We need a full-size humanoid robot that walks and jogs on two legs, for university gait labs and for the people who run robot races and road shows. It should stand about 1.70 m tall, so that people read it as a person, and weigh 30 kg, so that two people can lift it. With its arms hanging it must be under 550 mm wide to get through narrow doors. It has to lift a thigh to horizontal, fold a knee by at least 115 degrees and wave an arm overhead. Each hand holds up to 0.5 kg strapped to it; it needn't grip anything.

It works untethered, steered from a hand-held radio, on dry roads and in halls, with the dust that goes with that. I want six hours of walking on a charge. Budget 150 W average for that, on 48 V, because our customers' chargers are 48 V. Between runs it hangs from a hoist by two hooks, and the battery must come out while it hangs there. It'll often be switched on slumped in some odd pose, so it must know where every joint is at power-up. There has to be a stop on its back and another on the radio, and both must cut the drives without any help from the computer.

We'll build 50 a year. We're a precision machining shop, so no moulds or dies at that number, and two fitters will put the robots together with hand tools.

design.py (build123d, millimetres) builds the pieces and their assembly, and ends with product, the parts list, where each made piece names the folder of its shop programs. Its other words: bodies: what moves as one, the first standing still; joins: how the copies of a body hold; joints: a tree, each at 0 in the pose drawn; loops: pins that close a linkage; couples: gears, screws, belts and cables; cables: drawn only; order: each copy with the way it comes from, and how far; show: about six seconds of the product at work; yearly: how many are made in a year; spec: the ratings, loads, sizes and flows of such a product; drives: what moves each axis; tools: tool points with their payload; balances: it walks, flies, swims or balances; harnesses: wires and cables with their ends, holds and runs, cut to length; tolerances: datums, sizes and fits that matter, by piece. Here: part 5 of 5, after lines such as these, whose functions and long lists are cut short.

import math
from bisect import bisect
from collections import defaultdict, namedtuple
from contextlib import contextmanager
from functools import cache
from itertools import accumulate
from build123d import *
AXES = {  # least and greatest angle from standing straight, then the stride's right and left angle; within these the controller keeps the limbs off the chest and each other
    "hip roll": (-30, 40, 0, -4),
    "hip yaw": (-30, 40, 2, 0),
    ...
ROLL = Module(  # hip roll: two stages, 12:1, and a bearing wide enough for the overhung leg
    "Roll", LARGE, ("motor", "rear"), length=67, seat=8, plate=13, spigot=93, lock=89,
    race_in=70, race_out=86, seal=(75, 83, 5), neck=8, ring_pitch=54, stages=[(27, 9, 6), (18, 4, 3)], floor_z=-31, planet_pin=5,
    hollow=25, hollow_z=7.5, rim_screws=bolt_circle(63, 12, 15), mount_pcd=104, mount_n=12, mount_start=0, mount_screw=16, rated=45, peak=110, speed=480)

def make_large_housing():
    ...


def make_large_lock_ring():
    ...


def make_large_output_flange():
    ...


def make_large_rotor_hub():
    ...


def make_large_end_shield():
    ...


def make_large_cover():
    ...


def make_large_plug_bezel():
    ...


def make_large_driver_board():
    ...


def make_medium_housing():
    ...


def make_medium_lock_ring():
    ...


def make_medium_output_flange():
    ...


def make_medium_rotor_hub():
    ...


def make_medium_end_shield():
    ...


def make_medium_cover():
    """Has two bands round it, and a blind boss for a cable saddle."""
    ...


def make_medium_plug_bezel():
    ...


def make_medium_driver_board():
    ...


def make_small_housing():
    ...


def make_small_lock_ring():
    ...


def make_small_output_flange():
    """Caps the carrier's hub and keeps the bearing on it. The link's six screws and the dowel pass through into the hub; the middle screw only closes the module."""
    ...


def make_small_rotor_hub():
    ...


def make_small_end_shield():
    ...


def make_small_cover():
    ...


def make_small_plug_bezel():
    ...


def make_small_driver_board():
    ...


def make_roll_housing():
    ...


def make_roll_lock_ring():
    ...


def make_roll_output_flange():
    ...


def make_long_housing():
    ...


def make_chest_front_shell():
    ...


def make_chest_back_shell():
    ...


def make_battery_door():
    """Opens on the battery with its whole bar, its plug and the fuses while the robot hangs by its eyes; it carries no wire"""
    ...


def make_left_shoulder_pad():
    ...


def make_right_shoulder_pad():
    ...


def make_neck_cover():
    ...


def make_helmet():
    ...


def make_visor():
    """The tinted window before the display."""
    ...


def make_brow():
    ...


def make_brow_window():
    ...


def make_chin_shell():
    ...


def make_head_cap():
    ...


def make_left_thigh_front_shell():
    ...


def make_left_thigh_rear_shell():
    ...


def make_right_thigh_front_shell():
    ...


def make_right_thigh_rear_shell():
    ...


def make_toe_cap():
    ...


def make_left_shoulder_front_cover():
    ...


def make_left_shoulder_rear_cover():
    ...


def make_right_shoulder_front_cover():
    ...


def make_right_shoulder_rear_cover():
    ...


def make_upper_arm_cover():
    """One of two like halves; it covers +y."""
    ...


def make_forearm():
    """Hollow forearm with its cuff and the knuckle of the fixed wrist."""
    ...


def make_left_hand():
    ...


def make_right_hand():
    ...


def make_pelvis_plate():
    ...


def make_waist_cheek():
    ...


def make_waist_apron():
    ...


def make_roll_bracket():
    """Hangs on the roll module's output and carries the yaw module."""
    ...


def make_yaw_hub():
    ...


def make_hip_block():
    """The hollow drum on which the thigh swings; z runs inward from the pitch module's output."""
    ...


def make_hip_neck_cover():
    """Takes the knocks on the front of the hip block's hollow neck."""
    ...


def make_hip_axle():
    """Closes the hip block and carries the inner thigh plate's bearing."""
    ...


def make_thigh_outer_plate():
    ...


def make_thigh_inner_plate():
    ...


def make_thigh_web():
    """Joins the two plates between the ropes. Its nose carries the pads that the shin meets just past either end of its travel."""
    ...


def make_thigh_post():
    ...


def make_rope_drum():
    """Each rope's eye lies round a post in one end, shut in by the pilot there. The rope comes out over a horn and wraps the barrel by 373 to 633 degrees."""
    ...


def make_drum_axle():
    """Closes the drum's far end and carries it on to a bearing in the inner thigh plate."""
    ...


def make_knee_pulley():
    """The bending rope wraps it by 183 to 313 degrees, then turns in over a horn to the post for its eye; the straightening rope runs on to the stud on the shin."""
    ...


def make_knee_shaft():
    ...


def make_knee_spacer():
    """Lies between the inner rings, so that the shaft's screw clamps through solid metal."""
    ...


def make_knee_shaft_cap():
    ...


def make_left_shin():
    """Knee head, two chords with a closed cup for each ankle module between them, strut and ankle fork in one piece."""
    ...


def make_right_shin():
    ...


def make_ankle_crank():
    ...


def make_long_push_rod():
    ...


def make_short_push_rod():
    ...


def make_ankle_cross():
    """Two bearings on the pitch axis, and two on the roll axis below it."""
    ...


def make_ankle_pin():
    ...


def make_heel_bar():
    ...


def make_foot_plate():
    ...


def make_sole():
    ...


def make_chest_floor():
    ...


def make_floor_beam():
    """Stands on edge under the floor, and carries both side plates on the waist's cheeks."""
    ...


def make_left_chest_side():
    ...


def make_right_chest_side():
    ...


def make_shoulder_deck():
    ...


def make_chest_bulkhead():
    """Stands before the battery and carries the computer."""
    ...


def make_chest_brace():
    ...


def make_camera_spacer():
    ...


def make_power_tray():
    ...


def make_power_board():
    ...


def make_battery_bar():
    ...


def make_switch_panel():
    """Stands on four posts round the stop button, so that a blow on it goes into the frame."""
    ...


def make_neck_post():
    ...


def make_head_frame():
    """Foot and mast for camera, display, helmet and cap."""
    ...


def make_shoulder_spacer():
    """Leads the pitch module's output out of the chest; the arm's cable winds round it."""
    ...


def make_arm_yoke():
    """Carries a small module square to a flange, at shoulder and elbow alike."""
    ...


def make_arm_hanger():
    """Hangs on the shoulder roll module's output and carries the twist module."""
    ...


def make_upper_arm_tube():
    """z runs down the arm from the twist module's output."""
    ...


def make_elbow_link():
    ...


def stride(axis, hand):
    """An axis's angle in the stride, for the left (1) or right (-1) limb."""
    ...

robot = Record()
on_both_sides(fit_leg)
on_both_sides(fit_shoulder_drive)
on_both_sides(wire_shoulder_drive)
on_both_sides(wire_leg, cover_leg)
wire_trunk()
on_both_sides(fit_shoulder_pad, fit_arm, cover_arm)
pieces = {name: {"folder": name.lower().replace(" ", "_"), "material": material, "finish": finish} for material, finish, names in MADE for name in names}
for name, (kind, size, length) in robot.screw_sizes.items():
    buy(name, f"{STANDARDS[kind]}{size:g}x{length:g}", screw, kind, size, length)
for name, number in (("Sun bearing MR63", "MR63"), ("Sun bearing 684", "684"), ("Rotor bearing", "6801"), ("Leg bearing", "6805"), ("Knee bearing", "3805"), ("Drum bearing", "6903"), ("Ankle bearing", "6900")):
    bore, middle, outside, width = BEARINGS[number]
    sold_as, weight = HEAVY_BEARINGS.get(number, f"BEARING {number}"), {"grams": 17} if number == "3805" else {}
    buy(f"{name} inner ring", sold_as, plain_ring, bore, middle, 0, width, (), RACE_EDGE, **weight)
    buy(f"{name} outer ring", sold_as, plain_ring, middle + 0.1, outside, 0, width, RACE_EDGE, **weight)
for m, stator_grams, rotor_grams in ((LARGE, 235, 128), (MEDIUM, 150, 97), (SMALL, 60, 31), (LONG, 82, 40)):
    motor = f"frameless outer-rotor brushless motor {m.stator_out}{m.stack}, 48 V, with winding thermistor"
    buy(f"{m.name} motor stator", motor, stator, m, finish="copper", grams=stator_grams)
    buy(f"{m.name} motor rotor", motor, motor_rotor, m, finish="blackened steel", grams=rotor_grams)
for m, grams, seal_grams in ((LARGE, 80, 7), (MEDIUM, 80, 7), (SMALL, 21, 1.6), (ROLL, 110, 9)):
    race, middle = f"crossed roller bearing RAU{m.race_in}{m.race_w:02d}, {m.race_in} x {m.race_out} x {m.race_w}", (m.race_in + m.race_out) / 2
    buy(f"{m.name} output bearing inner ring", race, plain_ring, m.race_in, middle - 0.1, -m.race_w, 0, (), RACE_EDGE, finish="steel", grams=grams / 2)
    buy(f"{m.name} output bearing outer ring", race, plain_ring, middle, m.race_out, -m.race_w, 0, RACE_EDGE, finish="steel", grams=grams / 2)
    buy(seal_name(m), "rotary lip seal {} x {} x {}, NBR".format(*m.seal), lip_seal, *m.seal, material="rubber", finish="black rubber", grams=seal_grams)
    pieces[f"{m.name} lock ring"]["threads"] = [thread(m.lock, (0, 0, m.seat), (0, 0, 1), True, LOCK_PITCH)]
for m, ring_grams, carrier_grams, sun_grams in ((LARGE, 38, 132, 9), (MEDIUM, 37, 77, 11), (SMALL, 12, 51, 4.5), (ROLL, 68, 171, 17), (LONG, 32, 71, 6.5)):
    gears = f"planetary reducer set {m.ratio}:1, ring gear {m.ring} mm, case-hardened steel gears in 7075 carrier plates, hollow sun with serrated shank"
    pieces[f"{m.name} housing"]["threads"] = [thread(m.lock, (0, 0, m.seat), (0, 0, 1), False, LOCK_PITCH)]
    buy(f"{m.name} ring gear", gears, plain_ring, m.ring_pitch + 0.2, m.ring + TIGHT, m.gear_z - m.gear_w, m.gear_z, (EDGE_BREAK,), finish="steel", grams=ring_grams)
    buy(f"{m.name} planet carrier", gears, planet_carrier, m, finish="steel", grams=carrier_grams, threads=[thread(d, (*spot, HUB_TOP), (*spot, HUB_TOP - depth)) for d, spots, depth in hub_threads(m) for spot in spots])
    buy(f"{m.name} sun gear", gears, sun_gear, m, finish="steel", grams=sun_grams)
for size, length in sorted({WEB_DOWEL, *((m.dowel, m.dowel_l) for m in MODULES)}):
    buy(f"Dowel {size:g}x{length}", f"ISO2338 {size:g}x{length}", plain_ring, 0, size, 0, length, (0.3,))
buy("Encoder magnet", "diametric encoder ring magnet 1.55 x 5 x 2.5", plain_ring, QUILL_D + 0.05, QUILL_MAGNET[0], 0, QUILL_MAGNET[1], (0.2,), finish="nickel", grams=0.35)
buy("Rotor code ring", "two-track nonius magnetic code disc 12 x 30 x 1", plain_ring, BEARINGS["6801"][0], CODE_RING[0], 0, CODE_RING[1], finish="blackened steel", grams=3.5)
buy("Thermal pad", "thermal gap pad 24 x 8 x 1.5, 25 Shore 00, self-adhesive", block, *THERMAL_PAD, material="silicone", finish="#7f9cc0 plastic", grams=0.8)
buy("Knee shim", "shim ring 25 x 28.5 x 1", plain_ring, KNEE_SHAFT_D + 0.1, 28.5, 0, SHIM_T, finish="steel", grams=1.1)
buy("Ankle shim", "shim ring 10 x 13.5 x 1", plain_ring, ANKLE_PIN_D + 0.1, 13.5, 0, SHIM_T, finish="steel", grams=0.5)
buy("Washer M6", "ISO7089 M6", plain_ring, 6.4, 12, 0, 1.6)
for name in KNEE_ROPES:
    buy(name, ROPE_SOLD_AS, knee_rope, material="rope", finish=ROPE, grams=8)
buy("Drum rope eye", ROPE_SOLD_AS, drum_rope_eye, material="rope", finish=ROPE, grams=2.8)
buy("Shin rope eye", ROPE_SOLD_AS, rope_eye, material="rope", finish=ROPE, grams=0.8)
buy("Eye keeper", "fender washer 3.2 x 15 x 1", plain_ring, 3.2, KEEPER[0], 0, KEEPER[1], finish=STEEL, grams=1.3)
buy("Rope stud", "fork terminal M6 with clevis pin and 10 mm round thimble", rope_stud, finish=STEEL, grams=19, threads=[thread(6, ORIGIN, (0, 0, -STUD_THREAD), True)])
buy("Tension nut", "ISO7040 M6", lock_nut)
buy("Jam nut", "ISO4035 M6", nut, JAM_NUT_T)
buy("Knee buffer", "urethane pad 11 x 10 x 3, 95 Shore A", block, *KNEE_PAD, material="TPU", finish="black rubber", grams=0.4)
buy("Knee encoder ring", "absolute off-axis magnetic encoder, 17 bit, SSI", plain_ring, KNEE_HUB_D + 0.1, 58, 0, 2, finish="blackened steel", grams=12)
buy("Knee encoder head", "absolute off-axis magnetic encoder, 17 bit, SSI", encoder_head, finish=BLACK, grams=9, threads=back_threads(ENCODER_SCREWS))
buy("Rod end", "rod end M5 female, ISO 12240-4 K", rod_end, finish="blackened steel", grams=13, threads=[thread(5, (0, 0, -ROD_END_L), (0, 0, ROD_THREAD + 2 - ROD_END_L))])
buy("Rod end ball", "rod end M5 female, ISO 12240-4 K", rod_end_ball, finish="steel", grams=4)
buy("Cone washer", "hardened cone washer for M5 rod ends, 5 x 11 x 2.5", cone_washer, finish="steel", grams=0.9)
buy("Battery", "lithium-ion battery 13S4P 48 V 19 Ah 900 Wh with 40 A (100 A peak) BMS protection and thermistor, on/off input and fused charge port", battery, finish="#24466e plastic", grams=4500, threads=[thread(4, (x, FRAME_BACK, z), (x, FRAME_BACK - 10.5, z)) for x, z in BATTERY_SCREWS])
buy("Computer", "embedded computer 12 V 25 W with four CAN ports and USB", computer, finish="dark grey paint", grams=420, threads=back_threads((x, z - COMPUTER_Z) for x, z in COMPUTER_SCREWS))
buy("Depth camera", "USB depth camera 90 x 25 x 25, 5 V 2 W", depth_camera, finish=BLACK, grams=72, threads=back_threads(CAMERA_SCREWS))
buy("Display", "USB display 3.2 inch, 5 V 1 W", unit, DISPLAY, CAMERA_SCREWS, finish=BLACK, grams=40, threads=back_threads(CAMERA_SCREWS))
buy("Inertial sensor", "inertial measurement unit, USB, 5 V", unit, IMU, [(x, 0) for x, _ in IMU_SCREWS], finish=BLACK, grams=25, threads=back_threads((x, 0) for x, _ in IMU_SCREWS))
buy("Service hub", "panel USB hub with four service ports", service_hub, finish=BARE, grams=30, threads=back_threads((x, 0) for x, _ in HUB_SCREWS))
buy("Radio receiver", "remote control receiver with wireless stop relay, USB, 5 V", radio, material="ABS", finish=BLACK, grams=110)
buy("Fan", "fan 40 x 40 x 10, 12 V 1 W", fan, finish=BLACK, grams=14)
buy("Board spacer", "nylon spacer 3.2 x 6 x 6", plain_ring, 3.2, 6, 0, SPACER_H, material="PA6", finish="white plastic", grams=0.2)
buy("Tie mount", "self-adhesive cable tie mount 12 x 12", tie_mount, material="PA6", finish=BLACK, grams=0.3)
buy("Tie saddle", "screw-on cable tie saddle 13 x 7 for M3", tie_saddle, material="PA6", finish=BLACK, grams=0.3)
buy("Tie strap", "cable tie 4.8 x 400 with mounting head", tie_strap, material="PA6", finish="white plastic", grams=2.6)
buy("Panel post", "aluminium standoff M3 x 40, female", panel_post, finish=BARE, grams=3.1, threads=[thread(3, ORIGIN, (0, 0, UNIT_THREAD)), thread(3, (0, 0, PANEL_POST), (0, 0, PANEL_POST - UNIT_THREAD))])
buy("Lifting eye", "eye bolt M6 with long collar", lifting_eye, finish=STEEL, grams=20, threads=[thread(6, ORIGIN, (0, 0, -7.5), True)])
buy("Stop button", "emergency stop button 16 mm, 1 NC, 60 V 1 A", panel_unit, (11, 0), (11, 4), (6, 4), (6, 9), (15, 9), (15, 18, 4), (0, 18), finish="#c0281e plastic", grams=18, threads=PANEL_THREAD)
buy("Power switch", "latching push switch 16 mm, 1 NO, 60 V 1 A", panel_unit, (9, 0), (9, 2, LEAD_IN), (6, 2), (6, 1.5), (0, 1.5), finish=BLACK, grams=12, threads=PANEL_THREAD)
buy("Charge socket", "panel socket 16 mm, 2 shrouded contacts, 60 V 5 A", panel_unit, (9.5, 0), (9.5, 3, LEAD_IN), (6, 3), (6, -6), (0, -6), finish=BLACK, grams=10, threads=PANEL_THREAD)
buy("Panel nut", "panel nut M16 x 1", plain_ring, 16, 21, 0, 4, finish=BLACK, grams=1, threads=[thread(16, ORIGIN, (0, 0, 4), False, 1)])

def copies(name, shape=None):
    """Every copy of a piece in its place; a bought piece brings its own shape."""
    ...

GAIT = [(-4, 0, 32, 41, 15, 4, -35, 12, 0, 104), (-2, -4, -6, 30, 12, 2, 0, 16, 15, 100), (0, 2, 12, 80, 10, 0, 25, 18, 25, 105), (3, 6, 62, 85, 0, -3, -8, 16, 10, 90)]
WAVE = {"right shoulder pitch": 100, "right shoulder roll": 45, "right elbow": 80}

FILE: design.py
def running(quarter):
    return {f"{side} {axis}": angle - stride(axis, hand) for side, hand in (("left", 1), ("right", -1)) for axis, angle in zip(AXES, GAIT[(quarter + 1 - hand) % 4])}


def waving(twist):
    return {joint: angle - stride(joint.partition(" ")[2], -1) for joint, angle in {**WAVE, "right arm twist": twist}.items()}


if __name__ == "__main__":
    assembly = Compound(children=[
        *copies("Pelvis plate", make_pelvis_plate()),  # Pelvis plate
        *copies("Waist cheek", make_waist_cheek()),  # Waist cheek
        *copies("Waist apron", make_waist_apron()),  # Waist apron
        *copies("Chest floor", make_chest_floor()),  # Chest floor
        *copies("Floor beam", make_floor_beam()),  # Floor beam
        *copies("Left chest side", make_left_chest_side()),  # Left chest side
        *copies("Right chest side", make_right_chest_side()),  # Right chest side
        *copies("Roll housing", make_roll_housing()),  # Roll housing
        *copies("Roll output flange", make_roll_output_flange()),  # Roll output flange
        *copies("Roll lock ring", make_roll_lock_ring()),  # Roll lock ring
        *copies("Large rotor hub", make_large_rotor_hub()),  # Large rotor hub
        *copies("Large end shield", make_large_end_shield()),  # Large end shield
        *copies("Large driver board", make_large_driver_board()),  # Large driver board
        *copies("Large plug bezel", make_large_plug_bezel()),  # Large plug bezel
        *copies("Large cover", make_large_cover()),  # Large cover
        *copies("Roll bracket", make_roll_bracket()),  # Roll bracket
        *copies("Medium housing", make_medium_housing()),  # Medium housing
        *copies("Medium output flange", make_medium_output_flange()),  # Medium output flange
        *copies("Medium lock ring", make_medium_lock_ring()),  # Medium lock ring
        *copies("Medium rotor hub", make_medium_rotor_hub()),  # Medium rotor hub
        *copies("Medium end shield", make_medium_end_shield()),  # Medium end shield
        *copies("Medium driver board", make_medium_driver_board()),  # Medium driver board
        *copies("Medium plug bezel", make_medium_plug_bezel()),  # Medium plug bezel
        *copies("Medium cover", make_medium_cover()),  # Medium cover
        *copies("Yaw hub", make_yaw_hub()),  # Yaw hub
        *copies("Hip block", make_hip_block()),  # Hip block
        *copies("Hip neck cover", make_hip_neck_cover()),  # Hip neck cover
        *copies("Thigh outer plate", make_thigh_outer_plate()),  # Thigh outer plate
        *copies("Thigh web", make_thigh_web()),  # Thigh web
        *copies("Thigh post", make_thigh_post()),  # Thigh post
        *copies("Large housing", make_large_housing()),  # Large housing
        *copies("Large output flange", make_large_output_flange()),  # Large output flange
        *copies("Large lock ring", make_large_lock_ring()),  # Large lock ring
        *copies("Rope drum", make_rope_drum()),  # Rope drum
        *copies("Drum axle", make_drum_axle()),  # Drum axle
        *copies("Hip axle", make_hip_axle()),  # Hip axle
        *copies("Right shin", make_right_shin()),  # Right shin
        *copies("Knee spacer", make_knee_spacer()),  # Knee spacer
        *copies("Knee pulley", make_knee_pulley()),  # Knee pulley
        *copies("Foot plate", make_foot_plate()),  # Foot plate
        *copies("Heel bar", make_heel_bar()),  # Heel bar
        *copies("Ankle cross", make_ankle_cross()),  # Ankle cross
        *copies("Ankle pin", make_ankle_pin()),  # Ankle pin
        *copies("Toe cap", make_toe_cap()),  # Toe cap
        *copies("Sole", make_sole()),  # Sole
        *copies("Long housing", make_long_housing()),  # Long housing
        *copies("Small output flange", make_small_output_flange()),  # Small output flange
        *copies("Small lock ring", make_small_lock_ring()),  # Small lock ring
        *copies("Small rotor hub", make_small_rotor_hub()),  # Small rotor hub
        *copies("Small end shield", make_small_end_shield()),  # Small end shield
        *copies("Small driver board", make_small_driver_board()),  # Small driver board
        *copies("Small plug bezel", make_small_plug_bezel()),  # Small plug bezel
        *copies("Small cover", make_small_cover()),  # Small cover
        *copies("Ankle crank", make_ankle_crank()),  # Ankle crank
        *copies("Long push rod", make_long_push_rod()),  # Long push rod
        *copies("Short push rod", make_short_push_rod()),  # Short push rod
        *copies("Thigh inner plate", make_thigh_inner_plate()),  # Thigh inner plate
        *copies("Knee shaft", make_knee_shaft()),  # Knee shaft
        *copies("Knee shaft cap", make_knee_shaft_cap()),  # Knee shaft cap
        *copies("Left shin", make_left_shin()),  # Left shin
        *copies("Chest bulkhead", make_chest_bulkhead()),  # Chest bulkhead
        *copies("Chest brace", make_chest_brace()),  # Chest brace
        *copies("Camera spacer", make_camera_spacer()),  # Camera spacer
        *copies("Shoulder deck", make_shoulder_deck()),  # Shoulder deck
        *copies("Neck post", make_neck_post()),  # Neck post
        *copies("Power tray", make_power_tray()),  # Power tray
        *copies("Power board", make_power_board()),  # Power board
        *copies("Battery bar", make_battery_bar()),  # Battery bar
        *copies("Switch panel", make_switch_panel()),  # Switch panel
        *copies("Right thigh front shell", make_right_thigh_front_shell()),  # Right thigh front shell
        *copies("Right thigh rear shell", make_right_thigh_rear_shell()),  # Right thigh rear shell
        *copies("Left thigh front shell", make_left_thigh_front_shell()),  # Left thigh front shell
        *copies("Left thigh rear shell", make_left_thigh_rear_shell()),  # Left thigh rear shell
        *copies("Chest front shell", make_chest_front_shell()),  # Chest front shell
        *copies("Chest back shell", make_chest_back_shell()),  # Chest back shell
        *copies("Battery door", make_battery_door()),  # Battery door
        *copies("Right shoulder pad", make_right_shoulder_pad()),  # Right shoulder pad
        *copies("Shoulder spacer", make_shoulder_spacer()),  # Shoulder spacer
        *copies("Arm yoke", make_arm_yoke()),  # Arm yoke
        *copies("Arm hanger", make_arm_hanger()),  # Arm hanger
        *copies("Small housing", make_small_housing()),  # Small housing
        *copies("Upper arm tube", make_upper_arm_tube()),  # Upper arm tube
        *copies("Upper arm cover", make_upper_arm_cover()),  # Upper arm cover
        *copies("Elbow link", make_elbow_link()),  # Elbow link
        *copies("Forearm", make_forearm()),  # Forearm
        *copies("Right hand", make_right_hand()),  # Right hand
        *copies("Right shoulder front cover", make_right_shoulder_front_cover()),  # Right shoulder front cover
        *copies("Right shoulder rear cover", make_right_shoulder_rear_cover()),  # Right shoulder rear cover
        *copies("Left shoulder pad", make_left_shoulder_pad()),  # Left shoulder pad
        *copies("Left hand", make_left_hand()),  # Left hand
        *copies("Left shoulder front cover", make_left_shoulder_front_cover()),  # Left shoulder front cover
        *copies("Left shoulder rear cover", make_left_shoulder_rear_cover()),  # Left shoulder rear cover
        *copies("Neck cover", make_neck_cover()),  # Neck cover
        *copies("Chin shell", make_chin_shell()),  # Chin shell
        *copies("Head frame", make_head_frame()),  # Head frame
        *copies("Helmet", make_helmet()),  # Helmet
        *copies("Visor", make_visor()),  # Visor
        *copies("Brow", make_brow()),  # Brow
        *copies("Brow window", make_brow_window()),  # Brow window
        *copies("Head cap", make_head_cap()),  # Head cap
        *copies("Service hub"),  # Service hub
        *copies("Inertial sensor"),  # Inertial sensor
        *copies("Radio receiver"),  # Radio receiver
        *copies("Roll ring gear"),  # Roll ring gear
        *copies("Roll output bearing inner ring"),  # Roll output bearing inner ring
        *copies("Roll output bearing outer ring"),  # Roll output bearing outer ring
        *copies("Roll planet carrier"),  # Roll planet carrier
        *copies("Sun bearing 684 inner ring"),  # Sun bearing 684 inner ring
        *copies("Sun bearing 684 outer ring"),  # Sun bearing 684 outer ring
        *copies("Dowel 3x8"),  # Dowel 3x8
        *copies("Output seal 75x83x5"),  # Output seal 75x83x5
        *copies("Large motor stator"),  # Large motor stator
        *copies("Large motor rotor"),  # Large motor rotor
        *copies("Roll sun gear"),  # Roll sun gear
        *copies("Rotor bearing inner ring"),  # Rotor bearing inner ring
        *copies("Rotor bearing outer ring"),  # Rotor bearing outer ring
        *copies("Rotor code ring"),  # Rotor code ring
        *copies("Encoder magnet"),  # Encoder magnet
        *copies("Thermal pad"),  # Thermal pad
        *copies("Medium ring gear"),  # Medium ring gear
        *copies("Medium output bearing inner ring"),  # Medium output bearing inner ring
        *copies("Medium output bearing outer ring"),  # Medium output bearing outer ring
        *copies("Medium planet carrier"),  # Medium planet carrier
        *copies("Output seal 55x63x5"),  # Output seal 55x63x5
        *copies("Medium motor stator"),  # Medium motor stator
        *copies("Medium motor rotor"),  # Medium motor rotor
        *copies("Medium sun gear"),  # Medium sun gear
        *copies("Dowel 4x12"),  # Dowel 4x12
        *copies("Knee buffer"),  # Knee buffer
        *copies("Large ring gear"),  # Large ring gear
        *copies("Large output bearing inner ring"),  # Large output bearing inner ring
        *copies("Large output bearing outer ring"),  # Large output bearing outer ring
        *copies("Large planet carrier"),  # Large planet carrier
        *copies("Large sun gear"),  # Large sun gear
        *copies("Drum rope eye"),  # Drum rope eye
        *copies("Leg bearing inner ring"),  # Leg bearing inner ring
        *copies("Leg bearing outer ring"),  # Leg bearing outer ring
        *copies("Knee bearing inner ring"),  # Knee bearing inner ring
        *copies("Knee bearing outer ring"),  # Knee bearing outer ring
        *copies("Drum bearing inner ring"),  # Drum bearing inner ring
        *copies("Drum bearing outer ring"),  # Drum bearing outer ring
        *copies("Knee shim"),  # Knee shim
        *copies("Rope stud"),  # Rope stud
        *copies("Jam nut"),  # Jam nut
        *copies("Tension nut"),  # Tension nut
        *copies("Shin rope eye"),  # Shin rope eye
        *copies("Eye keeper"),  # Eye keeper
        *copies("Knee encoder ring"),  # Knee encoder ring
        *copies("Ankle bearing inner ring"),  # Ankle bearing inner ring
        *copies("Ankle bearing outer ring"),  # Ankle bearing outer ring
        *copies("Ankle shim"),  # Ankle shim
        *copies("Washer M6"),  # Washer M6
        *copies("Long ring gear"),  # Long ring gear
        *copies("Small output bearing inner ring"),  # Small output bearing inner ring
        *copies("Small output bearing outer ring"),  # Small output bearing outer ring
        *copies("Long planet carrier"),  # Long planet carrier
        *copies("Sun bearing MR63 inner ring"),  # Sun bearing MR63 inner ring
        *copies("Sun bearing MR63 outer ring"),  # Sun bearing MR63 outer ring
        *copies("Dowel 2.5x10"),  # Dowel 2.5x10
        *copies("Output seal 34x39x3"),  # Output seal 34x39x3
        *copies("Long motor stator"),  # Long motor stator
        *copies("Long motor rotor"),  # Long motor rotor
        *copies("Long sun gear"),  # Long sun gear
        *copies("Rod end"),  # Rod end
        *copies("Rod end ball"),  # Rod end ball
        *copies("Cone washer"),  # Cone washer
        *copies("Straightening knee rope"),  # Straightening knee rope
        *copies("Bending knee rope"),  # Bending knee rope
        *copies("Knee encoder head"),  # Knee encoder head
        *copies("Computer"),  # Computer
        *copies("Depth camera"),  # Depth camera
        *copies("Fan"),  # Fan
        *copies("Board spacer"),  # Board spacer
        *copies("Tie saddle"),  # Tie saddle
        *copies("Battery"),  # Battery
        *copies("Panel post"),  # Panel post
        *copies("Stop button"),  # Stop button
        *copies("Panel nut"),  # Panel nut
        *copies("Power switch"),  # Power switch
        *copies("Charge socket"),  # Charge socket
        *copies("Tie mount"),  # Tie mount
        *copies("Tie strap"),  # Tie strap
        *copies("Lifting eye"),  # Lifting eye
        *copies("Small ring gear"),  # Small ring gear
        *copies("Small planet carrier"),  # Small planet carrier
        *copies("Small motor stator"),  # Small motor stator
        *copies("Small motor rotor"),  # Small motor rotor
        *copies("Small sun gear"),  # Small sun gear
        *copies("Display"),  # Display
        *copies("Button screw M3x10, thread lock"),  # Button screw M3x10, thread lock

        *copies("Button screw M3x12, thread lock"),  # Button screw M3x12, thread lock
        *copies("Button screw M3x6, thread lock"),  # Button screw M3x6, thread lock
        *copies("Button screw M3x8, thread lock"),  # Button screw M3x8, thread lock
        *copies("Button screw M6x10, thread lock"),  # Button screw M6x10, thread lock
        *copies("Cap screw M2.5x25, thread lock"),  # Cap screw M2.5x25, thread lock
        *copies("Cap screw M2.5x30, thread lock"),  # Cap screw M2.5x30, thread lock
        *copies("Cap screw M2.5x6, thread lock"),  # Cap screw M2.5x6, thread lock
        *copies("Cap screw M3x16, thread lock"),  # Cap screw M3x16, thread lock
        *copies("Cap screw M3x25, thread lock"),  # Cap screw M3x25, thread lock
        *copies("Cap screw M3x45, thread lock"),  # Cap screw M3x45, thread lock
        *copies("Cap screw M4x12, thread lock"),  # Cap screw M4x12, thread lock
        *copies("Cap screw M4x16, thread lock"),  # Cap screw M4x16, thread lock
        *copies("Cap screw M4x45, thread lock"),  # Cap screw M4x45, thread lock
        *copies("Cap screw M5x12, thread lock"),  # Cap screw M5x12, thread lock
        *copies("Cap screw M5x16, thread lock"),  # Cap screw M5x16, thread lock
        *copies("Cap screw M5x20, thread lock"),  # Cap screw M5x20, thread lock
        *copies("Cap screw M5x35, thread lock"),  # Cap screw M5x35, thread lock
        *copies("Countersunk screw M3x10, thread lock"),  # Countersunk screw M3x10, thread lock
        *copies("Countersunk screw M3x12, thread lock"),  # Countersunk screw M3x12, thread lock
        *copies("Countersunk screw M3x8, thread lock"),  # Countersunk screw M3x8, thread lock
        *copies("Countersunk screw M4x10, thread lock"),  # Countersunk screw M4x10, thread lock
        *copies("Countersunk screw M4x12, thread lock"),  # Countersunk screw M4x12, thread lock
        *copies("Countersunk screw M4x16, thread lock"),  # Countersunk screw M4x16, thread lock
        *copies("Countersunk screw M5x16, thread lock"),  # Countersunk screw M5x16, thread lock
        *copies("Tapping screw 2.9x13"),  # Tapping screw 2.9x13
        *copies("Tapping screw 2.9x16"),  # Tapping screw 2.9x16
    ])

product = {
    "name": "Bipedal humanoid robot",
    "yearly": 50,
    "pieces": pieces,
    "bodies": robot.bodies,
    "joins": robot.joins,
    "joints": robot.joints,
    "loops": robot.loops,
    "couples": robot.couples,
    "drives": robot.drives,
    "tools": robot.tools,
    "balances": True,
    "tolerances": {"Roll output flange": {"general": "ISO 2768-mK", "features": [{"at": [x, y, 3 - ROLL.race_w], "d": ROLL.planet_pin, "size": "H7", "position": 0.04} for x, y in ROLL.key_spots]}},
    # Rails
    #   BAT+, VSYS  48 V, 40 A RMS flat out (28 A mean, 100 A at push-off): battery (BMS, switched by the power switch and charged through the charge socket) > XT90 > 60 A bolt-down fuse on the power board
    #   +48V        VSYS > DC contactor K1 (40 A, 200 V), which closes 0.3 s after the precharge relay K2 > a fuse for each limb: legs 30 A (24 A RMS flat out: 12 A mean, 50 A at push-off; their plugs bear 36 A), arms 5 A (2 A)
    #               a brake chopper on the drives' side of K1 holds it under 58 V when the battery is cut off or full
    #   +12V        2.5 A, converter on BAT+ behind its own 2 A fuse, so that it outlives the main fuse: computer (computer supply) and, through a 1 A fuse, the fan (fan lead) and the stop loop
    #   5 V         0.5 A a port, from the computer's USB: both cameras, display, inertial sensor, radio and service hub, each on its own cable
    # Motors: each has its driver board in its module, with the three leads and the winding's thermistor soldered in. There are no brakes.
    #   two encoders on that board read the rotor's code ring and, by the quill's magnet, the output, so each axis knows its angle at power-up
    #   leg: power board > hip roll > hip yaw > hip pitch > knee > upper ankle > lower ankle, with 48 V on four wires a pole as far as the knee and two beyond, and a screened CAN pair in the cables of these names
    #   arm: power board > shoulder pitch > shoulder roll > arm twist > elbow, on two wires a pole; the four buses reach the computer by the bus cable
    # Knee encoders: J3 of the knee's driver (knee encoder cable)
    # Stop: +12V > stop button > the radio's stop relay > coils of K1 and K2; either one cuts all drives
    "cables": robot.ropes,
    "harnesses": robot.harnesses,
    "order": robot.steps,
    "show": [
        *({"move": running(quarter), "seconds": 0.45, "steady": True} for quarter in range(1, 9)),
        *({"move": waving(twist), "seconds": 0.6} for twist in (-20, 35, -20)),
        {"move": dict.fromkeys(running(0), 0), "seconds": 0.8},
    ],
    "spec": {"grams": 30000, "volts": 48, "watts": 150, "run_hours": 6},
}
